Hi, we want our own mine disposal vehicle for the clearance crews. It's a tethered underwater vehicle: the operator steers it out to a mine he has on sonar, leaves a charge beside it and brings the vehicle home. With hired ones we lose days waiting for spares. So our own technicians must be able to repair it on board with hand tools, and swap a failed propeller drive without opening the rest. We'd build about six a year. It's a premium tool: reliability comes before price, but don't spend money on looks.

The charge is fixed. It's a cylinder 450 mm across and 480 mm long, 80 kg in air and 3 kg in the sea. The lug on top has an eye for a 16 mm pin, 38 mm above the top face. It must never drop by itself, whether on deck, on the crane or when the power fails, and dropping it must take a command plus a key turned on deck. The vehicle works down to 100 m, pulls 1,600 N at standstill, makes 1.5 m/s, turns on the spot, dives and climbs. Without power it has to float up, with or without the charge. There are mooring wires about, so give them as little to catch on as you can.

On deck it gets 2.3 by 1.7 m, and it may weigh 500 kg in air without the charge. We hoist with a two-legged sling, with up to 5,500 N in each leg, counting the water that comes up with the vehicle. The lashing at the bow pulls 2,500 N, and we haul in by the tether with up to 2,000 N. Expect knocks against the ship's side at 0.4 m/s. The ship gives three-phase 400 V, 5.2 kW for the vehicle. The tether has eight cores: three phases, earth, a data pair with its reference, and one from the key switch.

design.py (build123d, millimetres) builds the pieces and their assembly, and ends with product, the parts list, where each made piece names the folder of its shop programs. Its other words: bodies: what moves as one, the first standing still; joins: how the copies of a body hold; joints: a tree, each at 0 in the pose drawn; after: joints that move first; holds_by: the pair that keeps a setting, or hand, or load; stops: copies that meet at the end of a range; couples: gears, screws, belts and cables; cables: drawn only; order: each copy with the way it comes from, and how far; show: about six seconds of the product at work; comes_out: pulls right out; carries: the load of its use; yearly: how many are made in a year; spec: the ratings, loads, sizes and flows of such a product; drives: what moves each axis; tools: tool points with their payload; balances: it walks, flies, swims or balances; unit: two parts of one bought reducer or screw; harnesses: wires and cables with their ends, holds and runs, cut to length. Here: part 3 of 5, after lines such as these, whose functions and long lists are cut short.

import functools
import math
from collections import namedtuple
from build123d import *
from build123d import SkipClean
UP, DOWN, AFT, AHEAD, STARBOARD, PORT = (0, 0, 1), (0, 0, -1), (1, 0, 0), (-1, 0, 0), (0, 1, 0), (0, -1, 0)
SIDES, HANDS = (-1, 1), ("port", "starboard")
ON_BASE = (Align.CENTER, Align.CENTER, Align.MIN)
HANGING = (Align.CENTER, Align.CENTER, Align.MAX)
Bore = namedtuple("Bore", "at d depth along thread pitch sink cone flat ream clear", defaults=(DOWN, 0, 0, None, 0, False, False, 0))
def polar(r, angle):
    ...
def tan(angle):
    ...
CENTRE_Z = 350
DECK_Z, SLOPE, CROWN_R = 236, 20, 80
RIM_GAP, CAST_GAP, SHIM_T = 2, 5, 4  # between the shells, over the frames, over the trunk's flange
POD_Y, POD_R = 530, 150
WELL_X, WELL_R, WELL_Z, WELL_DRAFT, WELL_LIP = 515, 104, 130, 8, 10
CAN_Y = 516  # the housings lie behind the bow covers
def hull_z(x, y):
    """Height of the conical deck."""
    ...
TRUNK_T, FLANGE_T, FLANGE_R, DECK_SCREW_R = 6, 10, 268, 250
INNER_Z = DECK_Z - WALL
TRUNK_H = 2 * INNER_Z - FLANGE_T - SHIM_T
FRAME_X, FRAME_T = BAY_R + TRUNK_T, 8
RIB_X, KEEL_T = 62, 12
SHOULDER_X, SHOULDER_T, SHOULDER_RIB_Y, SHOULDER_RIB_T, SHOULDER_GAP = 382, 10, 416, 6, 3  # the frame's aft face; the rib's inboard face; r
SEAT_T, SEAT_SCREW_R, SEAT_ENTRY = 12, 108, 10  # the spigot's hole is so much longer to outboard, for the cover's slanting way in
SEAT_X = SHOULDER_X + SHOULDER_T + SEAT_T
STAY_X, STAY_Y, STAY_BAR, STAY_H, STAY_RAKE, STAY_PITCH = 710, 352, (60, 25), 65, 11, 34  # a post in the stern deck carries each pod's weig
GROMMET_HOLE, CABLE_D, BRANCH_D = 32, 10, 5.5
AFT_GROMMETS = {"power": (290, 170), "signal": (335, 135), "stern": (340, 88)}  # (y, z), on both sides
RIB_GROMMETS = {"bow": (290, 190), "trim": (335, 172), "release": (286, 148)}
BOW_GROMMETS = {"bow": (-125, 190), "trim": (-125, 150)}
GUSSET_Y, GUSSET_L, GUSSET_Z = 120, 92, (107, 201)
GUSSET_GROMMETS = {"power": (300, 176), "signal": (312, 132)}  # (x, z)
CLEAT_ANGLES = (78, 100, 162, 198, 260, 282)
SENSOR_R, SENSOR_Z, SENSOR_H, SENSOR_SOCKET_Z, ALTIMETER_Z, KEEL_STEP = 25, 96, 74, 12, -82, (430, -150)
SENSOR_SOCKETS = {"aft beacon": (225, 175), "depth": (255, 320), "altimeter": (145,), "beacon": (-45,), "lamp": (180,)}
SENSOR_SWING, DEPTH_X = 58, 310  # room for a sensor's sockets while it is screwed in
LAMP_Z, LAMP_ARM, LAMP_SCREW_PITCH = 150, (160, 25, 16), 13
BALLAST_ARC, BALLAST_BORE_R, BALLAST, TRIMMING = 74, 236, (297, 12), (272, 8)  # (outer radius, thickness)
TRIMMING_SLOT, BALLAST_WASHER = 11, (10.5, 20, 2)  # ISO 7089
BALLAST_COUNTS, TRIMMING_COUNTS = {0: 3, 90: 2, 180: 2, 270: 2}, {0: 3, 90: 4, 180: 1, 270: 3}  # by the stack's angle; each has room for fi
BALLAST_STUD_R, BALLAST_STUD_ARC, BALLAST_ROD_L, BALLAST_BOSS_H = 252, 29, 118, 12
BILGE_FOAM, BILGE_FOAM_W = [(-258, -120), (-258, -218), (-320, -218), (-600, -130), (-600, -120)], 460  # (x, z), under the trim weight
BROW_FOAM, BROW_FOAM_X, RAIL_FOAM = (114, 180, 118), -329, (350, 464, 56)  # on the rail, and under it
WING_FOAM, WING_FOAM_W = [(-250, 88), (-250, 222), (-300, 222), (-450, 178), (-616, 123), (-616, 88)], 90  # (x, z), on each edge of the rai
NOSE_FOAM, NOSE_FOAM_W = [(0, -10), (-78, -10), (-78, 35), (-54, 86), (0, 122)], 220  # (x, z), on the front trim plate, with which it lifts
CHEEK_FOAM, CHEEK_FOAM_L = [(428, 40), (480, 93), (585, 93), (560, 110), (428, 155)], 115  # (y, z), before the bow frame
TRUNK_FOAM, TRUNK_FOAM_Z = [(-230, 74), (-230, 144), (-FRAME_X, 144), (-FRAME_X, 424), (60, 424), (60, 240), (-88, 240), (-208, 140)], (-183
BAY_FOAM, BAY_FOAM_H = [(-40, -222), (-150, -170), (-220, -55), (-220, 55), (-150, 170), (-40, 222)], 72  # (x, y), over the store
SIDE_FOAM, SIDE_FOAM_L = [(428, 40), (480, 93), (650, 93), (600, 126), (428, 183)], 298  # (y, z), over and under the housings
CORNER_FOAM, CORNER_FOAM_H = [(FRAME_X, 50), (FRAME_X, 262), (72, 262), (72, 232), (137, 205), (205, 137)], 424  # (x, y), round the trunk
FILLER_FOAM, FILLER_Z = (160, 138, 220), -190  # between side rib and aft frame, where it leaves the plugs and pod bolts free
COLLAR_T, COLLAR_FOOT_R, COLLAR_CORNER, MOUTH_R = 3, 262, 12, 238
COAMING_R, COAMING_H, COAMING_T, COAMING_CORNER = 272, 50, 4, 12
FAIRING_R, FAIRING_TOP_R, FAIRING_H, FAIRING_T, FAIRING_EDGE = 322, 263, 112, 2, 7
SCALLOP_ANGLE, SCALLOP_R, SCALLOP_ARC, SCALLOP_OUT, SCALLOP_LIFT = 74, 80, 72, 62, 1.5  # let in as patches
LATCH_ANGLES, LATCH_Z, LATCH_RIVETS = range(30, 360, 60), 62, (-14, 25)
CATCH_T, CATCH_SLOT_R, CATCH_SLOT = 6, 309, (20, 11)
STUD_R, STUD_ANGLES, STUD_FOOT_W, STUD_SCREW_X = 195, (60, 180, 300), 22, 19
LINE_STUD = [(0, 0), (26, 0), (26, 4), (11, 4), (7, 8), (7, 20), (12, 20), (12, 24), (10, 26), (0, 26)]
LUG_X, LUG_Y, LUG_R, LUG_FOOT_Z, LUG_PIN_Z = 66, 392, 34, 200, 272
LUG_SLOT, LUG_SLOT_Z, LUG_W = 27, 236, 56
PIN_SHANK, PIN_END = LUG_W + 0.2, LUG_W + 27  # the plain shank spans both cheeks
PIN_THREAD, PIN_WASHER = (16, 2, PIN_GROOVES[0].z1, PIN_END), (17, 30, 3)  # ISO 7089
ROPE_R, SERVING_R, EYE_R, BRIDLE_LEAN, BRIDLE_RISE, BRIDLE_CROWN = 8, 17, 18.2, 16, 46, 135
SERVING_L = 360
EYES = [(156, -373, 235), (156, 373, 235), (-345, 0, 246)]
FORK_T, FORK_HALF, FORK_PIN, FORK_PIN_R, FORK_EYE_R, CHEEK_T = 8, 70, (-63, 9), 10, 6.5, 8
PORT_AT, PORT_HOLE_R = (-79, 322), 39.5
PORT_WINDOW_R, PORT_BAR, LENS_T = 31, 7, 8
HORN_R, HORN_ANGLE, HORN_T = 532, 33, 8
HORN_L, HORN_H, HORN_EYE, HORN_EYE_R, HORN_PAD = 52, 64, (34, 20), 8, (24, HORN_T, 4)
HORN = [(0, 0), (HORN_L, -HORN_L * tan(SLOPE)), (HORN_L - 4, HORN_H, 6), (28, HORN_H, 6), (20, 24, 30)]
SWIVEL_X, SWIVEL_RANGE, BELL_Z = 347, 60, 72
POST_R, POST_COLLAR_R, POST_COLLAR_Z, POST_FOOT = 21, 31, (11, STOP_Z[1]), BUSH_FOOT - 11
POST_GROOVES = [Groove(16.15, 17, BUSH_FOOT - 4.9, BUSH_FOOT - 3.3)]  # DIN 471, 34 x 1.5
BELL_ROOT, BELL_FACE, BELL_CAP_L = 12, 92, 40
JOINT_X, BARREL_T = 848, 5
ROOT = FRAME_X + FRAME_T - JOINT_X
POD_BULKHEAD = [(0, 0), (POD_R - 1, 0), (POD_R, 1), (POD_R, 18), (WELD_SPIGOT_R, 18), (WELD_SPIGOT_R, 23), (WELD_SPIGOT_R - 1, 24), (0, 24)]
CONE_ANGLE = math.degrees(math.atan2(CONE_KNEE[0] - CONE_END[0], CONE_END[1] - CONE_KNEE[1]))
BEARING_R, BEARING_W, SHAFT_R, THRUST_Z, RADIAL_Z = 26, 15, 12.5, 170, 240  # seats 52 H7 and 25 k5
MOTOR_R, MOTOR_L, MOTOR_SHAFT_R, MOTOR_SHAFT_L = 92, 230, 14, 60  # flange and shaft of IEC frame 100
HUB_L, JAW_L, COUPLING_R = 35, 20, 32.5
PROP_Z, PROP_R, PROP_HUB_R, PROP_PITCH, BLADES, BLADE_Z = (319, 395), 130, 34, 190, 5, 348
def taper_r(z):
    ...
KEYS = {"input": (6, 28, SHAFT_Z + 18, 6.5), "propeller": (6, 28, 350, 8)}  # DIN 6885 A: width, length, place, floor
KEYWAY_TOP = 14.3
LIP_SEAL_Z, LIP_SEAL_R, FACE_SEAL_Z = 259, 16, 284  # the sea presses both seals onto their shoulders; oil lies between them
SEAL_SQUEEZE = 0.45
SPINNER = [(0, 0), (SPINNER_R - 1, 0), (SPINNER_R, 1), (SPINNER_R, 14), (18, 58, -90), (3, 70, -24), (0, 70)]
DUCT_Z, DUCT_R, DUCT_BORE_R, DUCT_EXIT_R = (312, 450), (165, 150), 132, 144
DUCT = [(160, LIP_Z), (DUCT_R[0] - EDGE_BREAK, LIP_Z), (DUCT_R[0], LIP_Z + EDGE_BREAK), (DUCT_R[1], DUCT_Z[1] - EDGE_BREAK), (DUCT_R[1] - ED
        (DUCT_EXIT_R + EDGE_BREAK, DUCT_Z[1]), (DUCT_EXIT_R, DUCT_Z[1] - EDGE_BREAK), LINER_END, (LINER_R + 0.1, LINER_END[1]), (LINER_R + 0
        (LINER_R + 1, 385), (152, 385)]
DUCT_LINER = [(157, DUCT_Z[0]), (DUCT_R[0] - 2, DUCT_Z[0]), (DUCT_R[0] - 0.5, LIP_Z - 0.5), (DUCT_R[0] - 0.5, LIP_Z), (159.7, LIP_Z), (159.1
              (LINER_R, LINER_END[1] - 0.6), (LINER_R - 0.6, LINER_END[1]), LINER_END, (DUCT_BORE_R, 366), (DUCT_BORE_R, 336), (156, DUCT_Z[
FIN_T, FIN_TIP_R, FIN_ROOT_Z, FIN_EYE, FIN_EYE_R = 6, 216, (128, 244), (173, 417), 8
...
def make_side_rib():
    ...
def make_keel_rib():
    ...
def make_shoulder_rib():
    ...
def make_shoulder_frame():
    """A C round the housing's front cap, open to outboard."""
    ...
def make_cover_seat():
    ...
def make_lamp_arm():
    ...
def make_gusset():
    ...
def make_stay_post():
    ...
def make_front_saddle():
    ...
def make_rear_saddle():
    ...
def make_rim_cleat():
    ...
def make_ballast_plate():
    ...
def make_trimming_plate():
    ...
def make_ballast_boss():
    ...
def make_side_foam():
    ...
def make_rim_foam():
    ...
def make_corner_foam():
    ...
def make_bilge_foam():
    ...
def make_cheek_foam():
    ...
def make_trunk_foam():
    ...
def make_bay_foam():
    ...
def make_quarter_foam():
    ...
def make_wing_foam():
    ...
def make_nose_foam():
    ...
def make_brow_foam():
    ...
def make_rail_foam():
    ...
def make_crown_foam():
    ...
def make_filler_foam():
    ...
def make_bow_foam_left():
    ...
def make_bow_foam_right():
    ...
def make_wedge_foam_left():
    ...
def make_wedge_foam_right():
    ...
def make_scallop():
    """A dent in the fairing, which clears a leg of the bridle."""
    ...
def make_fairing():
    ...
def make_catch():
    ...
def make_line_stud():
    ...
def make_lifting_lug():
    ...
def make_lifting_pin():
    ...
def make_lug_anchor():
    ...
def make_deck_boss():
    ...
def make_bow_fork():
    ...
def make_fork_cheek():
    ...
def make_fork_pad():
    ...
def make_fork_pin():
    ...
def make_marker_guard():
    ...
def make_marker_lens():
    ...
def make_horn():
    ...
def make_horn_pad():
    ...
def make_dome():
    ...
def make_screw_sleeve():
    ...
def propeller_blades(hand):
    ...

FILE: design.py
PROP_HUB = [(taper_r(PROP_Z[0]), PROP_Z[0]), (PROP_HUB_R, PROP_Z[0]), (PROP_HUB_R, PROP_Z[1]), (taper_r(PROP_Z[1]), PROP_Z[1])]


def propeller(hand):
    with BuildPart() as screw:
        revolve(profile(PROP_HUB), Axis.Z)
        add(propeller_blades(hand))
        Box(KEYWAY_TOP, KEYS["propeller"][0], 1000, align=(Align.MIN, Align.CENTER, Align.CENTER), mode=Mode.SUBTRACT)
    return screw.part


def make_port_propeller():
    return propeller(-1)


def make_starboard_propeller():
    return propeller(1)


def make_spinner_nut():
    return turned(SPINNER, holes=SPINNER_HOLES)


def make_duct():
    return turned(DUCT)


def make_duct_liner():
    return turned(DUCT_LINER)


def make_fin():
    with BuildPart() as fin:
        with BuildSketch():
            add(outline(FIN))
            with Locations(FIN_EYE):
                Circle(FIN_EYE_R, mode=Mode.SUBTRACT)
        extrude(amount=FIN_T)
        add(drills(FIN_HOLES), mode=Mode.SUBTRACT)
    return fin.part


FOOT_RAKE = 45


def make_fin_foot():
    with BuildPart() as foot:
        extrude(Plane.XZ * outline([(0, 0), (FOOT_L, 0), (FOOT_L, FOOT_H), (FOOT_H * tan(FOOT_RAKE), FOOT_H)]), amount=FOOT_W / 2, both=True)
        with Locations((0, 0, FOOT_SOLE)):
            Box(3 * FOOT_L, FIN_T + 0.2, FOOT_H, align=ON_BASE, mode=Mode.SUBTRACT)
        add(drills(FOOT_HOLES), mode=Mode.SUBTRACT)
    return foot.part


def make_bumper_cheek():
    with BuildPart() as cheek:
        extrude(outline(BUMPER), amount=BUMPER_T)
    return cheek.part


def make_bumper_rim():
    with BuildPart() as rim:
        with BuildSketch():
            add(outline(BUMPER))
            add(outline(FIN), mode=Mode.SUBTRACT)
        extrude(amount=FIN_T)
    return rim.part


def make_outlet_guard():
    with BuildPart() as guard:
        with BuildSketch():
            Circle(GUARD_R)
            Circle(GUARD_EYE_R, mode=Mode.SUBTRACT)
            with PolarLocations(GUARD_HOLES_AT, 4):
                Circle(GUARD_HOLE_R, mode=Mode.SUBTRACT)
        extrude(amount=GUARD_T)
    return guard.part


def inlet_guard(hand):
    """A quarter plate before the duct, and a ribbed strap whose fingers hold the outlet guard. It is pushed on along an upright fin, until its edge lies under a level one."""
    front, back = DUCT_Z[0] - INLET_T, DUCT_Z[1] + GUARD_T - GUARD_PINCH
    with BuildPart() as guard:
        with BuildSketch(Plane.XY.offset(front)) as plate:
            Circle(INLET_R[1])
            Circle(INLET_R[0], mode=Mode.SUBTRACT)
            corner = Vector(polar(GUARD_PLAY, -45 * hand)) + polar(GUARD_EDGE, 45 * hand)
            add(Pos(corner) * outline([(0, 0), (200, -200), (200, 200)]), mode=Mode.INTERSECT)
            fillet(plate.vertices(), 6)
            with Locations((duct_r(front) - 4, 0)):
                Rectangle(12, STRAP_W)
        extrude(amount=INLET_T)
        strap = [(duct_r(front), front), (duct_r(front) + STRAP_T, front), (duct_r(back) + STRAP_T, back), (DUCT_R[1], back), (DUCT_R[1], DUCT_Z[1])]
        extrude(Plane.XZ * outline(strap), amount=STRAP_W / 2, both=True)
        rib = [(138, front), (142, front - 7), (duct_r(front) + STRAP_RIB, front - 7, 3), (duct_r(back) + STRAP_RIB, back + 13, 3), (76, back + 8), (72, back),
               (DUCT_R[1], back), (DUCT_R[1], DUCT_Z[1]), (duct_r(front), front)]
        for s in SIDES:
            extrude(Plane.XZ.offset(s * (STRAP_W - STRAP_T) / 2) * outline(rib), amount=STRAP_T / 2, both=True)
        for z in (front, back - STRAP_T):  # a cross rib at each end of the strap
            with Locations((duct_r(z) + STRAP_T / 2, 0, z)):
                Box(STRAP_RIB - STRAP_T, STRAP_W - STRAP_T, STRAP_T, align=(Align.MIN, Align.CENTER, Align.MIN))
        with BuildSketch(Plane(Rot(Z=-45 * hand) * Pos(GUARD_EAR[0], hand * (GUARD_EDGE + GUARD_EAR_T / 2), front - GUARD_EAR[1]) * Plane.XZ.location)):
            Circle(GUARD_EAR_R)
            Rectangle(2 * GUARD_EAR_R, GUARD_EAR[1], align=(Align.CENTER, Align.MIN))
            Circle(GUARD_PIN_D / 2 + 0.1, mode=Mode.SUBTRACT)
        extrude(amount=GUARD_EAR_T / 2, both=True)
    return guard.part


def make_left_inlet_guard():
    return inlet_guard(1)


def make_right_inlet_guard():
    return inlet_guard(-1)


# ---- Pressure housings, trim unit and hanger
def make_housing_tube():
    return turned(CAN, holes=CAN_HOLES)


def make_blank_cap():
    return turned(BLANK_CAP, CAP_GROOVES, BLANK_CAP_HOLES)


def make_connector_cap():
    return turned(CAP, CAP_GROOVES, CONNECTOR_CAP_HOLES)


TRAY_BEND, TRAY_CORNER = 8, 12
TRAY_RELIEF = (TRAY_HALF - CRADLE_HALF + 1, DRIVE_Z + CRADLE_L / 2 + 5 - TRAY_END)  # what each edge gives up to the cradle


def make_tray():
    face, top = -2 * CAP_T, TRAY_Y + TRAY_TAB[1]
    with BuildPart() as tray:
        side = [(TRAY_Y, TRAY_END), (TRAY_Y, face - TRAY_T, TRAY_BEND), (top, face - TRAY_T), (top, face), (TRAY_Y - TRAY_T, face, TRAY_BEND + TRAY_T), (TRAY_Y - TRAY_T, TRAY_END)]
        extrude(Plane.YZ * outline(side), amount=TRAY_HALF, both=True)
        with BuildSketch(Plane.XZ):  # the wires come up through this notch
            RectangleRounded(2 * TRAY_TAB[0], -2 * TRAY_NOTCH, TRAY_CORNER)
            with Locations(*[(s * TRAY_HALF, TRAY_END) for s in SIDES]):
                RectangleRounded(2 * TRAY_RELIEF[0], 2 * TRAY_RELIEF[1], 3)
        extrude(amount=50, both=True, mode=Mode.SUBTRACT)
        with Locations(*[(*at, face) for at in TRAY_SCREWS]):
            Hole(2.25, TRAY_T)
        add(drills(TRAY_HOLES), mode=Mode.SUBTRACT)
    return tray.part


def make_drive_cradle():
    with BuildPart() as cradle:
        revolve(profile(CRADLE), Axis.Z)
        split(bisect_by=Plane((0, CRADLE_TOP, 0), z_dir=PORT))
        with Locations((0, CRADLE_FLOOR, 0)):
            Box(2 * CRADLE_HALF, 2 * CRADLE_R, 3 * CRADLE_L, align=(Align.CENTER, Align.MIN, Align.CENTER), mode=Mode.SUBTRACT)
        add(drills(CRADLE_HOLES), mode=Mode.SUBTRACT)
    return cradle.part


def make_control_board():
    with BuildPart() as board:
        with BuildSketch():
            Rectangle(*BOARD_SIZE[:2])
            with Locations(*feet(BOARD_FEET)):
                Circle(1.6, mode=Mode.SUBTRACT)
        extrude(amount=BOARD_SIZE[2])
    return board.part


def trim_plate_outline():
    half = [(PLATE_HALF, -PLATE_EAR, 5), (PLATE_HALF, PLATE_EAR, 5), (48, PLATE_EAR, 5), (RAIL_W / 2, PLATE_TOP)]
    return outline([*half, *[(-c[0], *c[1:]) for c in half[::-1]]])


def make_trim_plate():
    with BuildPart() as plate:
        extrude(trim_plate_outline(), amount=PLATE_T)
        add(drills([*PLATE_HOLES, *GEARBOX_HOLES, *PLATE_JIG_HOLES]), mode=Mode.SUBTRACT)
    return plate.part


def make_guide_rod():
    return turned(GUIDE_ROD)


def make_trim_weight():
    with BuildPart() as weight:
        Box(WEIGHT_W, WEIGHT_H, WEIGHT_L, align=ON_BASE)
        add(drills(WEIGHT_HOLES), mode=Mode.SUBTRACT)
        with Locations((0, 0, WEIGHT_L)):
            Cylinder(NUT_FLANGE_R + 0.5, 2 * NUT_SUNK, mode=Mode.SUBTRACT)
        Cylinder(COLLAR_RECESS[0] / 2, 2 * COLLAR_RECESS[1], mode=Mode.SUBTRACT)
    return weight.part


def make_thrust_collar():
    return turned(THRUST_COLLAR, holes=THRUST_COLLAR_HOLES)


def make_journal_bush():
    return turned(JOURNAL_BUSH)


def make_beacon_rail():
    with BuildPart() as rail:
        with BuildSketch():
            with Locations((RAIL_X, 0)):
                Rectangle(TRIM_SPAN + 2 * PLATE_T, RAIL_W)
        extrude(amount=RAIL_T)
        add(drills(RAIL_HOLES), mode=Mode.SUBTRACT)
    return rail.part


def make_hanger():
    with BuildPart() as hanger:
        with Locations((HANGER_X[0], 0, 0)):
            Box(HANGER_X[1] - HANGER_X[0], HANGER_W, HANGER_H, align=(Align.MIN, Align.CENTER, Align.MAX))
        with Locations((0, 0, -HANGER_ROOF)):
            Box(HANGER_SLOT, 2 * HANGER_W, HANGER_H, align=HANGING, mode=Mode.SUBTRACT)
        add(drills(HANGER_HOLES), mode=Mode.SUBTRACT)
    return hanger.part


def make_release_pin():
    return turned(RELEASE_PIN, holes=RELEASE_PIN_HOLES)


def make_safety_pin():
    r, low = SAFETY_EYE_R, SAFETY_L - SAFETY_EYE_H
    with BuildPart() as pin:
        with BuildLine(Plane.XZ) as path:
            Line((0, 0), (0, SAFETY_L))
            CenterArc((-r, SAFETY_L), r, 0, 180)
            Line((-2 * r, SAFETY_L), (-2 * r, low + r))
            CenterArc((-r, low + r), r, 180, 90)
            Line((-r, low), (-SAFETY_D / 2 - SAFETY_GAP, low))
        with BuildSketch():
            Circle(SAFETY_D / 2)
        sweep(path=path.wire())
        chamfer(pin.faces().filter_by(GeomType.PLANE).edges(), 1)
    return pin.part


def drilled_slab(size, holes):
    with BuildPart() as piece:
        Box(*size, align=ON_BASE)
        add(drills(holes), mode=Mode.SUBTRACT)
    return piece.part


def make_bay_pad():
    return drilled_slab(BAY_PAD, BAY_PAD_HOLES)


def make_mouth_pad():
    return drilled_slab(MOUTH_PAD, MOUTH_PAD_HOLES)


# ---- Bought parts
CAP_HEADS = {3: (5.5, 2.5), 4: (7, 3), 5: (8.5, 4), 6: (10, 5), 8: (13, 6), 10: (16, 8), 14: (21, 12)}  # ISO 4762: head, key
BUTTON_HEADS = {3: (5.7, 1.65, 2), 4: (7.6, 2.2, 2.5)}  # ISO 7380: head, height, key
SUNK_HEADS = {3: (6.72, 2), 4: (8.96, 2.5), 6: (13.4, 4), 8: (17.92, 5)}  # ISO 10642: head, key
NUTS = {3: (5.5, 2.4, 4), 4: (7, 3.2, 5), 10: (16, 8.4, 11.4), 16: (24, 14.8, 19.6)}  # ISO 10511: across flats, height of the hexagon, height in all
DECK_WASHER, MOUTH_WASHER = (8.4, 16, 1.6), (3.2, 7, 0.5)  # ISO 7089
EARTH_WASHER, RING_TERMINAL_T = (4.3, 8, 0.5), 1


def hexagon(flats, z=0):
    with BuildSketch(Plane.XY.offset(z)) as sketch:
        RegularPolygon(flats / 2, 6, major_radius=False)
    return sketch.sketch


def socket_screw(d, length, head, key):
    """head: its profile from the shank to the top."""
    top = head[-1][1]
    with BuildPart() as screw:
        revolve(profile([(0, -length), (d / 2 - 0.4, -length), (d / 2, 0.4 - length), *head, (0, top)]), Axis.Z)
        extrude(hexagon(key, top), amount=-0.4 * d, mode=Mode.SUBTRACT)
    return screw.part


@functools.cache
def make_cap_screw(d, length):
    head, key = CAP_HEADS[d]
    return socket_screw(d, length, [(d / 2, 0), (head / 2, 0), (head / 2, 0.9 * d), (0.45 * head, d)], key)


@functools.cache
def make_button_screw(d, length):
    head, high, key = BUTTON_HEADS[d]
    return socket_screw(d, length, [(d / 2, 0), (head / 2, 0), (head / 2, 0.15 * high), (0.65 * key, high, -0.6 * head)], key)


def make_sunk_screw(d, length):
    head, key = SUNK_HEADS[d]
    return socket_screw(d, length, [(d / 2, (d - head) / 2), (head / 2, 0)], key)


@functools.cache
def make_screw_plug(d, length):
    return socket_screw(d, length, [(d / 2, 0)], d / 2)


@functools.cache
def make_nut(d):
    flats, hexagon_h, height = NUTS[d]
    with BuildPart() as nut:
        extrude(hexagon(flats), amount=hexagon_h)
        with Locations((0, 0, hexagon_h)):
            Cone(0.47 * flats, 0.4 * flats, height - hexagon_h, align=ON_BASE)
        Hole(d / 2)
    return nut.part


def make_buffer():
    with BuildPart() as buffer:
        Cylinder(5, BUFFER_T, align=HANGING)
        chamfer(buffer.edges().filter_by(GeomType.CIRCLE), 0.4)
    return buffer.part


def make_rivet(d, grip):
    head_r, head_h = 0.875 * d, 0.6 * d
    return turned([(0, -grip - head_h), (head_r, -grip, -d), (d / 2, -grip), (d / 2, 0), (head_r, 0), (0, head_h, -d)])


def make_eye_bolt():
    with BuildPart() as bolt:  # DIN 580 M12
        revolve(profile([(0, -20.5), (5, -20.5), (6, -19.5), (6, 0), (15, 0), (15, 4.5), (3.5, 10), (0, 10)]), Axis.Z)
        with Locations(Location((0, 0, 27.5), (90, 0, 0))):
            Torus(21, 6)
    return bolt.part


def make_o_ring(groove, cord):
    with BuildPart() as seal:
        Torus(groove.floor + cord / 2, cord / 2)
    return seal.part


def make_latch():
    with BuildPart() as latch:
        with BuildSketch():
            with Locations((0, 5.5)):
                SlotOverall(50, 12, rotation=90)
        extrude(amount=1.5)
        extrude(Plane.YZ * outline([(-9, 1.5), (20, 1.5), (20, 6, 2), (2, 13, 5), (-9, 13, 4)]), amount=8, both=True)
        with Locations((0, 2, 13)):
            Box(9, 12, 12, mode=Mode.SUBTRACT)
        with BuildLine(Plane.XY.offset(5)) as bail:
            FilletPolyline((-7, 2), (-11, 2), (-11, -20), (-6, -32.7), (6, -32.7), (11, -20), (11, 2), (7, 2), radius=2.5)
        with BuildSketch(Plane((-7, 2, 5), z_dir=AHEAD)):
            Circle(1.5)
        sweep(path=bail.wire())
        with Locations(*[(0, y, 0) for y in LATCH_RIVETS]):
            Hole(1.7)
    return latch.part


def bridle_points():
    """Up the starboard leg: where it leaves its eye, where it starts to lean aft, and the corner over the crown."""
    eye, knee = (Vector(0, LUG_Y, 0) + Vector(0, *polar(r, 180 - BRIDLE_RISE)) for r in (EYE_R + ROPE_R, 52))
    rise = knee.Y * tan(BRIDLE_RISE - 3)
    return eye, knee, Vector(rise * tan(BRIDLE_LEAN), 0, knee.Z + rise)


def make_bridle_rope():
    eye, knee, apex = bridle_points()
    with BuildPart() as rope:
        with BuildLine() as path:
            FilletPolyline(knee, apex, (0, -knee.Y, knee.Z), radius=BRIDLE_CROWN)
        with BuildSketch(Plane(knee, z_dir=apex - knee)):
            Circle(ROPE_R)
        sweep(path=path.wire())
        leg = (apex - knee).normalized()
        end = knee + leg * (SERVING_L + 6)
        with BuildLine() as keeper:  # the loop that keeps the crane's hook at the crown
            FilletPolyline(end, Vector(end.X, 0, end.Z) - Vector(leg.X, 0, leg.Z).normalized() * 115, (end.X, -end.Y, end.Z), radius=60)
        with BuildSketch(Plane(keeper.wire() @ 0, z_dir=keeper.wire() % 0)):
            Circle(3.5)
        sweep(path=keeper.wire())
        for s in SIDES:
            with Locations(Location((0, s * LUG_Y, 0), (0, 90, 0))):
                Torus(EYE_R + ROPE_R - 2, ROPE_R + 2)
                add(ring(20.4, 2 * EYE_R, LUG_SLOT - 1, (1 - LUG_SLOT) / 2))  # solid thimble
            with Locations(Plane((0, s * eye.Y, eye.Z), AFT, (0, s * (knee - eye).Y, (knee - eye).Z))):
                Cylinder(ROPE_R + 0.8, (knee - eye).length + 3, align=ON_BASE)
    return rope.part


def make_bridle_serving():
    """Tape wound over a leg's splice, thicker where it takes the keeper's end."""
    return turned([(ROPE_R, 4), (SERVING_R - 3, 4), (SERVING_R, 14), (SERVING_R - 3, 245), (SERVING_R - 1, 250), (SERVING_R - 2, 325), (SERVING_R, 330),
                   (SERVING_R - 1, SERVING_L - 10), (ROPE_R, SERVING_L)])


def make_motor():
    with BuildPart() as motor:
        revolve(profile([(0, -MOTOR_L), (70, -MOTOR_L), (MOTOR_R - 12, 20 - MOTOR_L), (MOTOR_R - 12, -34), (80, -28), (80, 0), (55, 0), (55, 3.5),
                         (MOTOR_SHAFT_R + 0.05, 3.5), (MOTOR_SHAFT_R + 0.05, 20 - MOTOR_L), (0, 20 - MOTOR_L)]), Axis.Z)
        with BuildSketch(Plane.XY.offset(-40)):
            with PolarLocations(MOTOR_R - 7, 24):
                Rectangle(14, 3)
        extrude(amount=66 - MOTOR_L)
        with Locations(*MOTOR_SCREWS):
            Hole(4, 16)
    return motor.part


def make_motor_shaft():
    with BuildPart() as shaft:
        revolve(profile([(0, 20.1 - MOTOR_L), (MOTOR_SHAFT_R, 20.1 - MOTOR_L), (MOTOR_SHAFT_R, MOTOR_SHAFT_L - 1), (MOTOR_SHAFT_R - 1, MOTOR_SHAFT_L), (0, MOTOR_SHAFT_L)]), Axis.Z)
        with BuildSketch(Plane((10, 0, 32), UP, AFT)):
            SlotOverall(50, 8)
        extrude(amount=7)
    return shaft.part


def coupling_jaws(first):
    with BuildSketch() as jaws:
        with PolarLocations(0, 3, first):
            add(outline([(0, 0), polar(50, -17), polar(50, 17)]))
        Circle(COUPLING_R, mode=Mode.INTERSECT)
        Circle(19, mode=Mode.SUBTRACT)
    return jaws.sketch


def make_coupling_hub(bore_r, key, key_top):
    with BuildPart() as hub:
        with BuildSketch():
            Circle(COUPLING_R)
            Circle(bore_r, mode=Mode.SUBTRACT)
            Rectangle(key_top, key, align=(Align.MIN, Align.CENTER), mode=Mode.SUBTRACT)
        extrude(amount=-HUB_L)
        extrude(coupling_jaws(30), amount=JAW_L - 2)
    return hub.part


def make_coupling_spider():
    with BuildPart() as spider:
        with BuildSketch():
            Circle(COUPLING_R - 0.5)
            Circle(12, mode=Mode.SUBTRACT)
            for first in (30, -30):
                add(coupling_jaws(first), mode=Mode.SUBTRACT)
        extrude(amount=JAW_L)
    return spider.part


def make_ballast_stud():
    with BuildPart() as rod:
        Cylinder(5, BALLAST_ROD_L, align=HANGING)
    return rod.part


def make_dowel(d, length):
    with BuildPart() as dowel:
        Cylinder(d / 2, length, align=ON_BASE)
        chamfer(dowel.edges().filter_by(GeomType.CIRCLE), 0.4)
    return dowel.part


def make_guard_pin():
    r, ear = GUARD_PIN_D / 2, GUARD_EDGE + GUARD_EAR_T
    return turned([(0, -ear - 5), (r - 1, -ear - 5), (r, -ear - 4), (r, ear), (4.5, ear), (4.5, ear + 3), (3, ear + 5), (3, ear + 17), (5, ear + 19), (5, ear + 22), (0, ear + 22)])


def make_key():
    width, length, _, _ = KEYS["input"]
    with BuildPart() as key:
        with BuildSketch():
            SlotOverall(length, width)
        extrude(amount=width)
    return key.part


def make_locknut():
    with BuildPart() as nut:  # KMK 5; its narrow face bears on the inner ring only
        revolve(profile([(SHAFT_R, 0), (16, 0), (19, 1.5), (19, 9), (SHAFT_R, 9)]), Axis.Z)
        with PolarLocations(19, 4):
            Box(4, 5, 20, mode=Mode.SUBTRACT)
    return nut.part


def make_circlip():
    with BuildPart() as clip:  # DIN 471
        add(ring(2 * POST_GROOVES[0].floor, 39.5, 1.5))
        Box(30, 4, 10, align=(Align.MIN, Align.CENTER, Align.CENTER), mode=Mode.SUBTRACT)
    return clip.part


def make_lip_seal():
    r = LIP_SEAL_R + 0.125
    return turned([(13.5, 0), (r - 0.5, 0), (r, 0.7), (r, 7), (15.1, 7), (15.1, 2), (14.2, 2), (14.4, 6.5), (13.4, 6.5), (SHAFT_R - SEAL_SQUEEZE, 5), (13.5, 2)])


def make_seal_cup():
    r = 20 + SEAL_SQUEEZE
    return turned([(15, 0), (r - 0.7, 0), (r, 1), (r, 7), (18, 7), (18, 1.5), (15, 1.5)])


def make_seal_head():
    return turned([(13.5, 0), (17, 0), (17, 3), (21, 3), (21, 10), (18, 11), (18, 22), (21, 23), (21, 27), (14.5, 27), (14.5, 8), (13.5, 8)])


def make_connector():
    with BuildPart() as connector:
        extrude(hexagon(27), amount=10)
        Cylinder(7.5, 24, align=ON_BASE)
        Cylinder(10, CONNECTOR_SHANK, align=HANGING)
    return connector.part


def make_cable_plug():
    return turned([(7.5, 11), (10, 11), (10, 36), (7, PLUG_END), (0, PLUG_END), (0, 24), (7.5, 24)])


def make_dust_cap():
    return turned([(16, 0.5), (18.5, 0.5), (18.5, 24), (15.5, 27), (0, 27), (0, 24), (7.5, 24), (7.5, 11), (16, 11)])

def make_grommet(bore):
    r, t = GROMMET_HOLE / 2, FRAME_T / 2
    return turned([(bore / 2, -t - 2), (r + 2, -t - 2), (r + 2, -t), (r, -t), (r, t), (r + 2, t), (r + 2, t + 2), (bore / 2, t + 2)])


def wet_socket():
    """The wet-mate connector of a bought unit."""
    return turned([(0, -6), (10, -6), (10, 10), (7.5, 10), (7.5, 24), (0, 24)])


def sensor_socket(angle):
    return Rot(Z=angle) * Pos(SENSOR_R, 0, SENSOR_SOCKET_Z) * Rot(Y=90)


def make_sensor(kind):
    with BuildPart() as sensor:
        revolve(profile([(0, -8), (2.5, -8), (2.5, 0), (SENSOR_R, 0), (SENSOR_R, SENSOR_H - 10), (SENSOR_R - 10, SENSOR_H, -10), (0, SENSOR_H)]), Axis.Z)
        add([sensor_socket(angle) * wet_socket() for angle in SENSOR_SOCKETS[kind]])
    return sensor.part


def make_anode():
    return turned([(3.3, 0), (20, 0), (17, 14), (6, 14), (6, 8), (3.3, 8)])


def make_unit(size, pitch):
    """A boxed electrical unit on a foot plate."""
    with BuildPart() as unit:
        Box(*size, align=ON_BASE)
        chamfer(unit.edges().filter_by(Axis.Y).group_by(Axis.Z)[-1], 3)
        with BuildSketch():
            RectangleRounded(pitch[0] + 12, size[1], 3)
            with Locations(*feet(pitch)):
                Circle(2.25, mode=Mode.SUBTRACT)
        extrude(amount=UNIT_FOOT_T)
    return unit.part


def make_standoff():
    with BuildPart() as standoff:
        extrude(hexagon(5.5), amount=BOARD_LIFT)
        Cylinder(1.5, 5, align=HANGING)
        with Locations((0, 0, BOARD_LIFT)):
            Hole(1.5, 6)
    return standoff.part


TRIM_MOTOR_SOCKET = Pos(GEARBOX_SIZE[0] / 2, 0, GEARBOX_SIZE[2] - 16) * Rot(Y=90)
ACTUATOR_SOCKET = Pos(-ACTUATOR_R, 0, ACTUATOR_SOCKET_Z) * Rot(Y=-90)


def make_trim_motor():
    with BuildPart() as motor:
        Box(*GEARBOX_SIZE, align=ON_BASE)
        fillet(motor.edges().filter_by(Axis.Z), 4)
        with Locations(Plane((0, 0, GEARBOX_SIZE[2] / 2), z_dir=AHEAD)):
            Cylinder(22, 112, align=ON_BASE)
        Cylinder(GEARBOX_PILOT[0] / 2 - 0.01, GEARBOX_PILOT[1], align=HANGING)
        Cylinder(4.05, 60, mode=Mode.SUBTRACT)
        with Locations(*GEARBOX_SCREWS):
            Cylinder(2, 22, mode=Mode.SUBTRACT)
        add(TRIM_MOTOR_SOCKET * wet_socket())
    return motor.part


def make_release_actuator():
    with BuildPart() as case:
        Box(*ACTUATOR_FLANGE, align=ON_BASE)
        with Locations(*ACTUATOR_SCREWS):
            Hole(2.25)
        Cylinder(ACTUATOR_R, ACTUATOR_L, align=ON_BASE)
        Cylinder(RELEASE_BUSH[1] / 2 - 0.02, 3, align=HANGING)
        Cylinder(5.05, 2 * (RELEASE_STROKE + 35), mode=Mode.SUBTRACT)
        add(ACTUATOR_SOCKET * wet_socket())
    return case.part


def make_release_rod():
    tip, end = RELEASE_PIN_X[1], HANGER_X[1] + 35
    return turned([(0, tip - 9), (3, tip - 9), (3, tip), (5, tip), (5, end), (0, end)])


def d_section(play=0):
    with BuildSketch() as sketch:
        Circle(4 + play)
        with Locations((5 + play, 0)):
            Rectangle(4, 8, mode=Mode.SUBTRACT)
    return sketch.sketch


def make_trim_motor_shaft():
    with BuildPart() as shaft:
        Cylinder(4, 29.9, align=ON_BASE)
        extrude(d_section(), amount=-15)
    return shaft.part


def make_lead_screw():
    r, shoulder, tip = JOURNAL_R - 0.02, THRUST_COLLAR_Z + THRUST_COLLAR_L, JOURNAL_L - THRUST_COLLAR_Z
    ends = [(0, tip), (r - 0.5, tip), (r, tip - 0.5), (r, -shoulder), (8, -shoulder)]
    pin = THRUST_COLLAR_L / 2 - shoulder
    with BuildPart() as screw:  # Tr16 x 4, with a journal at each end; the motor's shaft floats in its socket
        revolve(profile([*[(a, -TRIM_SPAN - z) for a, z in ends], *ends[::-1]]), Axis.Z)
        extrude(Pos(0, 0, tip) * d_section(0.08), amount=-13, mode=Mode.SUBTRACT)
        add(drills([Bore((0, JOURNAL_R, z), COLLAR_PIN[0], 2 * JOURNAL_R, PORT) for z in (pin, -TRIM_SPAN - pin)]), mode=Mode.SUBTRACT)
    return screw.part


def make_lead_nut():
    body = [(8.05, NUT_FLANGE_T - NUT_L), (NUT_R, NUT_FLANGE_T - NUT_L), (NUT_R, 0), (NUT_FLANGE_R, 0), (NUT_FLANGE_R, NUT_FLANGE_T), (8.05, NUT_FLANGE_T)]
    return turned(body, holes=[Bore((s * NUT_SCREW_X, 0, NUT_FLANGE_T), 5.5, 10) for s in SIDES])


# ---- Where things lie in the vehicle
HULL = Pos(0, 0, CENTRE_Z)
OVER = Rot(X=180)  # upside down about the keel line: port becomes starboard
TURN = Rot(Z=180)
ACROSS, ALONG = Plane.YZ.location, Plane.XZ.location  # a plate that stands across the hull, or along it
PODS = [HULL * Pos(JOINT_X, s * POD_Y) * ACROSS for s in SIDES]
CANS = [HULL * Pos(RIB_X, s * CAN_Y) * ACROSS for s in SIDES]
TRIM = HULL * Pos(-FRAME_X - FRAME_T, 0, TRIM_Z) * ACROSS
FRONT_CAPS = [can * Pos(0, 0, -CAN_OVERALL) * Rot(Y=180) * Rot(Z=180 * k) for k, can in enumerate(CANS)]
HANGER = HULL * Pos(0, 0, INNER_Z)
RELEASE = HANGER * Pos(0, 0, RELEASE_Z) * ACROSS
ACTUATOR = RELEASE * Pos(0, 0, HANGER_X[1])
SAFETY = HANGER * Pos(SAFETY_X, 0, SAFETY_FLOOR)
DECK = HULL * Pos(0, 0, DECK_Z)
SWIVEL = DECK * Pos(SWIVEL_X, 0)
BELL_AT = SWIVEL * Pos(0, 0, BELL_Z) * ACROSS
BRIDLE = HULL * Pos(LUG_X, 0, LUG_PIN_Z)
FORK = HULL * Pos(EYES[2])
HORNS = [Rot(Z=s * HORN_ANGLE) * Pos(HORN_R, 0, hull_z(HORN_R, 0)) * ALONG for s in SIDES]
QUARTERS = range(0, 360, 90)
FIN_PLANES = [pod * Rot(Z=a) * ALONG for pod in PODS for a in QUARTERS]
OUTER_FINS = [FIN_PLANES[2], FIN_PLANES[4]]
GUARD_PINS = [pod * Pos(0, s * GUARD_EAR[0], DUCT_Z[0] - INLET_T - GUARD_EAR[1]) * Rot(Y=90) for pod in PODS for s in (1, -1)]
FIN_FEET = [pod * Rot(Z=a) * Plane((cone_r(FIN_ROOT_Z[0]), 0, FIN_ROOT_Z[0]), (-tan(CONE_ANGLE), 0, 1), (1, 0, tan(CONE_ANGLE))).location for pod in PODS for a in QUARTERS]
BAND_HALVES = [pod * Rot(Y=180 * (s < 0)) * Rot(Z=a) for pod, s in zip(PODS, SIDES) for a in (0, 180)]
LIFTING_PINS = [BRIDLE * Pos(-LUG_W / 2, s * LUG_Y) * Rot(Y=90) for s in SIDES]
TRIM_PLATES = [TRIM * Pos(0, 0, MOTOR_PLATE_Z) * Rot(Y=180), TRIM * Pos(0, 0, END_PLATE_Z)]
TRIM_MOTOR = TRIM_PLATES[0] * Pos(0, 0, PLATE_T)
RAIL = HULL * Pos(0, 0, SENSOR_Z - RAIL_T)
LEAD_NUT = TRIM * Pos(0, 0, WEIGHT_Z + WEIGHT_L - NUT_SUNK)
THRUST_COLLARS = [plate * Rot(Y=180) * Pos(0, 0, THRUST_COLLAR_Z) for plate in TRIM_PLATES]
BAY_PADS = [HULL * Rot(Z=a) * Pos(BAY_PAD_R, 0, BAY_PAD_Z) * ACROSS for a in BAY_PAD_ANGLES]
COVER_SEATS = [at * Pos(SEAT_T - SEAT_X, 0) * TURN * ACROSS for at in (HULL, HULL * OVER)]
# Foam shadows each well from the far side, so each has a beacon: the forward one is heard from ahead, the aft one from astern, and both from abeam.
SENSORS = {"beacon": HULL * Pos(-WELL_X, 0, SENSOR_Z), "aft beacon": HULL * Pos(WELL_X, 0, SENSOR_Z), "depth": HULL * Pos(DEPTH_X, 0, KEEL_STEP[1]),
           "altimeter": HULL * Pos(WELL_X, 0, ALTIMETER_Z) * OVER}
LAMPS = [HULL * Pos(PORT_AT[0], s * PORT_AT[1], LAMP_Z) for s in SIDES]
PROBES = [*[can * Pos(*CAN_PROBE_AT, -2 * CAP_T) * Rot(Y=180) for can in CANS], *[pod * Pos(*POD_PROBE_AT, ROOT + POD_BULKHEAD[-1][1]) for pod in PODS]]
ANODE_SEATS = [*[HULL * Pos(at) * OVER for at in ANODES], *[pod * Pos(*POD_ANODE_AT, ROOT) * OVER for pod in PODS], *[cap * Pos(CAN_ANODE_AT) for cap in FRONT_CAPS],
               *[TRIM_MOTOR * Pos(at) for at in PLATE_ANODES]]
UNIT_SOCKETS = {  # the unit, and its socket's place
    **{f"{name} {end}": (copy, SENSORS[name] * sensor_socket(angle)) for name, copy in (("aft beacon", "Aft beacon-1"), ("depth", "Depth sensor-1"))
       for end, angle in zip(("in", "out"), SENSOR_SOCKETS[name])},
    **{name: (f"{name.capitalize()}-1", SENSORS[name] * sensor_socket(*SENSOR_SOCKETS[name])) for name in ("altimeter", "beacon")},
    **{f"lamp {k + 1}": (f"Side lamp-{k + 1}", at * sensor_socket(*SENSOR_SOCKETS["lamp"])) for k, at in enumerate(LAMPS)},
    "trim": ("Trim motor-1", TRIM_MOTOR * TRIM_MOTOR_SOCKET),
    "release": ("Release actuator-1", ACTUATOR * ACTUATOR_SOCKET)}
CONNECTORS = {
    **{f"port {name}": CANS[0] * Pos(CAP_PORTS[k]) for name, k in PORT_CAN.items()},
    **{f"starboard {name}": CANS[1] * Pos(CAP_PORTS[k]) for name, k in STARBOARD_CAN.items()},
    "port pod": PODS[0] * Pos(*POD_PORT_AT, ROOT) * OVER,
    "starboard pod": PODS[1] * Pos(*POD_PORT_AT, ROOT) * OVER,
    **{f"{hand} probe": pod * Pos(*POD_LEAK_AT, ROOT) * OVER for hand, pod in zip(HANDS, PODS)},
    "post": SWIVEL * Pos(0, 0, POST_FOOT) * OVER,
    "bell": BELL_AT * Pos(0, 0, BELL_FACE + BELL_CAP_L)}
LINK_ENDS = ["port signal", "starboard signal"]  # these have 16 contacts, all others 8
SOCKETS = {**CONNECTORS, **{name: at for name, (_, at) in UNIT_SOCKETS.items()}}
BULKHEADS, PLUGGED = [name for name in CONNECTORS if name not in LINK_ENDS], [name for name in SOCKETS if name not in (*LINK_ENDS, "bell")]
GROMMETS = {
    **{f"{name} {s}": HULL * Pos(FRAME_X + FRAME_T / 2, s * y, z) * ACROSS for name, (y, z) in AFT_GROMMETS.items() for s in SIDES},
    **{f"{name} gusset {s}": HULL * Pos(x, s * GUSSET_Y, z) * ALONG for name, (x, z) in GUSSET_GROMMETS.items() for s in SIDES},
    **{f"{name} rib {s}": HULL * Pos(RIB_X + FRAME_T / 2, s * y, z) * ACROSS for name, (y, z) in RIB_GROMMETS.items() for s in SIDES if s < 0 or name == "bow"},
    **{f"{name} frame": HULL * Pos(-FRAME_X - FRAME_T / 2, *at) * ACROSS for name, at in BOW_GROMMETS.items()},
    "trunk": HULL * Pos(0, TRUNK_T / 2, -INNER_Z) * Pos(TRUNK_HOLES[0].at) * ALONG}
BRANCH_GROMMETS = ["bow frame", "stern -1"]
WIDE_GROMMETS = [name for name in GROMMETS if name not in BRANCH_GROMMETS]
STAYS = [HULL * Pos(STAY_X, s * STAY_Y) for s in SIDES]


def on_tray(can, z, lift=0):
    """Upright on a housing's tray: x to starboard, y ahead."""
    return can * Pos(0, TRAY_Y + lift, z) * Rot(X=-90)


def in_hole(hole, sunk=0):
    return Plane(Vector(hole.at) + Vector(hole.along) * sunk, z_dir=-Vector(hole.along)).location


def in_groove(groove):
    return Pos(0, 0, (groove.z0 + groove.z1) / 2)


def serving_place(side):
    _, knee, apex = bridle_points()
    knee = Vector(0, side * knee.Y, knee.Z)
    return BRIDLE * Plane(knee, z_dir=apex - knee).location


def horn_edge():
    """The middle of the pad on a horn's outer edge."""
    foot, top = (Vector(*c[:2]) for c in HORN[1:3])
    along = (top - foot).normalized()
    return Plane(top - along * (HORN_PAD[0] / 2 + 6), along, along.cross(Vector(UP))).location


def stack_depth(angle, trimming_plates):
    return BALLAST_COUNTS[angle] * BALLAST[1] + trimming_plates * TRIMMING[1]


def in_stack(angle, depth):
    return HULL * Rot(Z=angle) * Pos(0, 0, -DECK_Z - depth)


def placed(piece, places):
    return [place * piece for place in places]


def beside(x, length):
    """The port and starboard places of a strip that runs aft from x."""
    return [Pos(x + length, 0) * TURN * ACROSS, Pos(x, 0) * ACROSS]


ATTITUDE = on_tray(CANS[0], ATTITUDE_Z, -TRAY_T) * OVER
EARTHS = {"port power": CANS[0] * in_hole(CAP_EARTH), "starboard tether": CANS[1] * in_hole(CAP_EARTH), "port pod": PODS[0] * Pos(0, 0, ROOT) * in_hole(POD_EARTH),
          "starboard pod": PODS[1] * Pos(0, 0, ROOT) * in_hole(POD_EARTH), "bell": BELL_AT * Pos(0, 0, BELL_FACE) * in_hole(BELL_EARTH)}  # by the connector that brings the earth


if __name__ == "__main__":
    inner_ring, outer_ring = ring(2 * SHAFT_R, 33.6, BEARING_W), ring(33.7, 2 * BEARING_R, BEARING_W)
    thrust_places = [pod * Pos(0, 0, THRUST_Z + k * BEARING_W) for pod in PODS for k in (0, 1)]
    radial_places = [pod * Pos(0, 0, RADIAL_Z) for pod in PODS]
    both = [HULL, HULL * OVER]
    caps = [cap for pair in zip(CANS, FRONT_CAPS) for cap in pair]
    units = [(ATTITUDE, ATTITUDE_FEET), (on_tray(CANS[1], SUPPLY_Z), SUPPLY_FEET), (on_tray(CANS[1], BLOCK_Z), BLOCK_FEET)]
    cover_screws = [at * in_hole(h, h.sink[1] - SLEEVE_FLANGE) for at in both for h in COVER_HOLES]
    dome_screws = [HULL * Pos(s * WELL_X + x, y, WELL_Z + SLEEVE_GRIP + SLEEVE_FLANGE) for s in SIDES for x, y, _ in DOME_SCREWS]
    ballast_bosses = [HULL * Pos(x, y, BALLAST_BOSS_H - INNER_Z) for x, y, _ in BALLAST_STUDS]
    ballast_washers = [in_stack(a + s * BALLAST_STUD_ARC, stack_depth(a, n)) * Pos(BALLAST_STUD_R, 0) * OVER for a, n in TRIMMING_COUNTS.items() for s in SIDES]
    saddles = [HULL * Pos(x, 0) * ACROSS for x in SADDLE_XS]
    stud_screws = [DECK * Pos(*polar(STUD_R + s * STUD_SCREW_X, a), FAIRING_H) for a in STUD_ANGLES for s in SIDES]
    assembly = Compound(children=[
        HULL * make_lower_shell(),  # Lower shell-1
        HULL * make_upper_shell(),  # Upper shell-1
        make_belly_collar(),  # Belly collar-1
        HULL * Pos(0, 0, -INNER_Z) * make_trunk(),  # Trunk-1
        HULL * Pos(0, 0, TRUNK_H - INNER_Z) * make_trunk_flange(),  # Trunk flange-1
        HULL * Pos(0, 0, INNER_Z - SHIM_T) * make_deck_shim(),  # Deck shim-1
        *placed(make_bay_pad(), BAY_PADS),  # Bay pad
        *placed(make_sunk_screw(4, 10), [at * in_hole(h, PAD_SCREW_SUNK) for at in BAY_PADS for h in BAY_PAD_HOLES]),  # Bay pad screw
        *placed(make_mouth_pad(), [Rot(Z=a) * Pos(MOUTH_PAD_R, 0, COLLAR_T) for a in MOUTH_PAD_ANGLES]),  # Mouth pad
        *placed(make_sunk_screw(3, 16), [in_hole(h) for h in MOUTH_HOLES]),  # Mouth screw
        *placed(ring(*MOUTH_WASHER), [Pos(h.at) * Pos(0, 0, COLLAR_T + MOUTH_PAD[2]) for h in MOUTH_HOLES]),  # Mouth washer
        *placed(make_nut(3), [Pos(h.at) * Pos(0, 0, COLLAR_T + MOUTH_PAD[2] + MOUTH_WASHER[2]) for h in MOUTH_HOLES]),  # Mouth nut
        HULL * Pos(-FRAME_X - FRAME_T, 0) * ACROSS * make_bow_frame(),  # Bow frame-1
        HULL * Pos(FRAME_X, 0) * ACROSS * make_aft_frame(),  # Aft frame-1
        *placed(make_side_rib(), [HULL * place for place in beside(RIB_X, FRAME_T)]),  # Side rib
        HULL * Pos(0, KEEL_T / 2) * ALONG * make_keel_rib(),  # Keel rib-1
        *placed(make_shoulder_rib(), [HULL * Pos(0, y) * TURN * ALONG for y in (-SHOULDER_RIB_Y - SHOULDER_RIB_T, SHOULDER_RIB_Y)]),  # Shoulder rib
        *placed(make_shoulder_frame(), [HULL * place for place in beside(-SHOULDER_X - SHOULDER_T, SHOULDER_T)]),  # Shoulder frame
        *placed(make_cover_seat(), COVER_SEATS),  # Cover seat
        *placed(make_cap_screw(8, 25), [at * in_hole(h) for at in COVER_SEATS for h in SEAT_HOLES[:4]]),  # Seat screw
        *placed(make_gusset(), [HULL * Pos(0, s * GUSSET_Y + FRAME_T / 2) * ALONG for s in SIDES]),  # Gusset
        *placed(make_stay_post(), STAYS),  # Stay post
        saddles[0] * make_front_saddle(),  # Front saddle-1
        saddles[1] * make_rear_saddle(),  # Rear saddle-1
        *placed(make_cap_screw(6, 60), [at * Pos(y, PLATE_EAR, PLATE_T / 2) * Rot(X=-90) for at in TRIM_PLATES for y in SADDLE_SCREW_YS]),  # Saddle screw
        *placed(make_rim_cleat(), [HULL * Rot(Z=a) for a in CLEAT_ANGLES]),  # Rim cleat
        *placed(make_sunk_screw(6, 20), [HULL * in_hole(h, RIM_SCREW_SUNK) for h in RIM_HOLES]),  # Rim screw
        *placed(make_lug_anchor(), [HULL * Pos(LUG_X, s * LUG_Y, LUG_FOOT_Z) for s in SIDES]),  # Lug anchor
        *placed(make_bow_foam_left(), both),  # Bow foam left
        *placed(make_bow_foam_right(), both),  # Bow foam right
        *placed(make_side_foam(), [at * place for place in beside(-FRAME_X, SIDE_FOAM_L) for at in both]),  # Side foam
        *placed(make_rim_foam(), [HULL * place for place in beside(-FRAME_X, SIDE_FOAM_L)]),  # Rim foam
        *placed(make_corner_foam(), [at * Pos(0, 0, -CORNER_FOAM_H / 2) for at in both]),  # Corner foam
        HULL * Pos(0, BILGE_FOAM_W / 2) * ALONG * make_bilge_foam(),  # Bilge foam-1
        HULL * Pos(SADDLE_XS[0], NOSE_FOAM_W / 2) * ALONG * make_nose_foam(),  # Nose foam-1
        RAIL * Pos(BROW_FOAM_X, 0, RAIL_T) * make_brow_foam(),  # Brow foam-1
        *placed(make_wing_foam(), [HULL * Pos(0, y) * ALONG for y in (WING_FOAM_W - RAIL_FOAM[1] / 2, RAIL_FOAM[1] / 2)]),  # Wing foam
        RAIL * Pos(RAIL_X, 0, -RAIL_FOAM[2]) * make_rail_foam(),  # Rail foam-1
        *placed(make_cheek_foam(), [at * place for place in beside(-FRAME_X - FRAME_T - CHEEK_FOAM_L, CHEEK_FOAM_L) for at in both]),  # Cheek foam
        *placed(make_trunk_foam(), [HULL * Pos(0, 0, TRUNK_FOAM_Z[1]) * OVER, HULL * Pos(0, 0, TRUNK_FOAM_Z[0])]),  # Trunk foam
        HANGER * Pos(0, 0, -BAY_FOAM_H) * make_bay_foam(),  # Bay foam-1
        HANGER * Pos(0, 0, -BAY_FOAM_H) * make_quarter_foam(),  # Quarter foam-1
        DECK * make_crown_foam(),  # Crown foam-1
        *placed(make_filler_foam(), [HULL * Pos(RIB_X + FRAME_T + FILLER_FOAM[0] / 2, s * (CORNER_FOAM[1][1] + FILLER_FOAM[1] / 2), FILLER_Z) for s in SIDES]),  # Filler foam
        HULL * make_wedge_foam_left(),  # Wedge foam left-1
        HULL * make_wedge_foam_right(),  # Wedge foam right-1
        *placed(make_ballast_boss(), ballast_bosses),  # Ballast boss
        *placed(make_ballast_plate(), [in_stack(a, (k + 1) * BALLAST[1]) for a, n in BALLAST_COUNTS.items() for k in range(n)]),  # Ballast plate
        *placed(make_trimming_plate(), [in_stack(a, stack_depth(a, k + 1)) for a, n in TRIMMING_COUNTS.items() for k in range(n)]),  # Trimming plate
        *placed(make_ballast_stud(), ballast_bosses),  # Ballast stud
        *placed(ring(*BALLAST_WASHER), ballast_washers),  # Ballast washer
        *placed(make_nut(10), [at * Pos(0, 0, BALLAST_WASHER[2]) for at in ballast_washers]),  # Ballast nut
        *placed(make_anode(), ANODE_SEATS),  # Anode
        *placed(make_cap_screw(6, 16), [at * Pos(0, 0, 8) for at in ANODE_SEATS]),  # Anode screw
        *placed(make_side_fender(), both),  # Side fender
        HULL * make_bow_fender(),  # Bow fender-1
        *placed(make_bow_cover(), both),  # Bow cover
        *placed(make_cover_pad(), both),  # Cover pad
        *placed(make_screw_sleeve(), [at * OVER for at in cover_screws + dome_screws]),  # Screw sleeve
        *placed(make_cap_screw(6, 50), cover_screws),  # Cover screw
        DECK * make_coaming(),  # Coaming-1
        *placed(ring(*DECK_WASHER), [DECK * Pos(x, y, COAMING_T) for x, y, _ in DECK_SCREWS]),  # Deck washer
        *placed(make_cap_screw(8, 30), [DECK * Pos(x, y, COAMING_T + DECK_WASHER[2]) for x, y, _ in DECK_SCREWS]),  # Deck screw
        HANGER * make_hanger(),  # Hanger-1
        *placed(make_sunk_screw(8, 25), [DECK * Pos(at) for at in HANGER_SCREWS]),  # Hanger screw
        *placed(ring(RELEASE_BUSH[0] + 0.05, RELEASE_BUSH[1] + 0.05, RELEASE_BUSH[2]), [RELEASE * Rot(X=a) * Pos(0, 0, HANGER_SLOT / 2) for a in (180, 0)]),  # Release bush
        RELEASE * make_release_pin(),  # Release pin-1
        RELEASE * make_release_rod(),  # Release rod-1
        SAFETY * make_safety_pin(),  # Safety pin-1
        ACTUATOR * make_release_actuator(),  # Release actuator-1
        *placed(make_cap_screw(4, 16), [ACTUATOR * Pos(*at, ACTUATOR_FLANGE[2]) for at in ACTUATOR_SCREWS]),  # Actuator screw
        DECK * make_fairing(),  # Fairing-1
        *placed(make_scallop(), [DECK * Rot(Z=s * SCALLOP_ANGLE) for s in SIDES]),  # Scallop
        *placed(make_catch(), [DECK * Rot(Z=a) * ALONG * Pos(0, 0, -CATCH_T / 2) for a in LATCH_ANGLES]),  # Catch
        *placed(make_latch(), [DECK * latch_plane(a).location for a in LATCH_ANGLES]),  # Latch
        *placed(make_rivet(3, 3.7), [DECK * latch_plane(a).location * Pos(0, y, 1.5) for a in LATCH_ANGLES for y in LATCH_RIVETS]),  # Latch rivet
        *placed(make_line_stud(), [DECK * Rot(Z=a) * Pos(STUD_R, 0, FAIRING_H) for a in STUD_ANGLES]),  # Line stud
        *placed(make_button_screw(4, 12), [at * Pos(0, 0, LINE_STUD[2][1]) for at in stud_screws]),  # Stud screw
        *placed(make_nut(4), [at * Pos(0, 0, -FAIRING_T) * OVER for at in stud_screws]),  # Stud nut
        *placed(make_lifting_lug(), [HULL * Pos(LUG_X, s * LUG_Y, LUG_FOOT_Z) for s in SIDES]),  # Lifting lug
        *placed(make_cap_screw(14, 45), [HULL * Pos(LUG_X, s * LUG_Y, LUG_FOOT_Z + LUG_SEAT) for s in SIDES]),  # Lug screw
        *placed(make_lifting_pin(), LIFTING_PINS),  # Lifting pin

        *placed(ring(*PIN_WASHER), [at * Pos(0, 0, PIN_SHANK) for at in LIFTING_PINS]),  # Lifting pin washer
        *placed(make_nut(16), [at * Pos(0, 0, PIN_SHANK + PIN_WASHER[2]) for at in LIFTING_PINS]),  # Lifting pin nut
        BRIDLE * make_bridle_rope(),  # Bridle rope-1
        serving_place(-1) * make_bridle_serving(),  # Port serving-1
        serving_place(1) * make_bridle_serving(),  # Starboard serving-1
        *placed(make_deck_boss(), [HULL * Pos(at) for at in EYES]),  # Deck boss
        *placed(make_eye_bolt(), [HULL * Pos(at) * Rot(Z=math.degrees(math.atan2(at[1], at[0]))) for at in EYES[:2]]),  # Tie-down eye
        FORK * Pos(0, 0, FORK_T) * make_eye_bolt(),  # Bow eye-1
        FORK * make_bow_fork(),  # Bow fork-1
        *placed(make_fork_cheek(), [FORK * Pos(0, y) * ALONG for y in (CHEEK_T - FORK_HALF, FORK_HALF)]),  # Fork cheek
        FORK * Pos(FORK_PIN[0], 0, FORK_PIN[1]) * ALONG * make_fork_pin(),  # Fork pin-1
        DECK * Pos(EYES[2][0] - 33, 0) * make_fork_pad(),  # Fork pad-1
        *placed(make_marker_guard(), [DECK * Pos(PORT_AT[0], s * PORT_AT[1]) for s in SIDES]),  # Marker guard
        DECK * Pos(PORT_AT[0], -PORT_AT[1], -LENS_T) * make_marker_lens(),  # Red marker-1
        DECK * Pos(*PORT_AT, -LENS_T) * make_marker_lens(),  # Green marker-1
        *placed(make_lamp_arm(), [HULL * Pos(RIB_X, s * PORT_AT[1], LAMP_Z) for s in SIDES]),  # Lamp arm
        *placed(make_cap_screw(5, 20), [HULL * Pos(RIB_X, s * PORT_AT[1], LAMP_Z) * in_hole(h, -FRAME_T) for s in SIDES for h in LAMP_ARM_HOLES[1:]]),  # Lamp arm screw
        *placed(make_sensor("lamp"), LAMPS),  # Side lamp
        *placed(make_horn(), [at * horn * Pos(0, 0, -HORN_T / 2) for at in both for horn in HORNS]),  # Horn
        *placed(make_horn_pad(), [HULL * horn * horn_edge() for horn in HORNS]),  # Horn pad
        HULL * in_hole(DECK_PLUG_HOLE) * make_screw_plug(20, 10),  # Deck plug-1
        *placed(make_dome(), [HULL * Pos(s * WELL_X, 0, WELL_Z) for s in SIDES]),  # Dome
        *placed(make_cap_screw(6, 50), dome_screws),  # Dome screw
        SENSORS["depth"] * make_sensor("depth"),  # Depth sensor-1
        SENSORS["beacon"] * make_sensor("beacon"),  # Beacon-1
        SENSORS["aft beacon"] * make_sensor("aft beacon"),  # Aft beacon-1
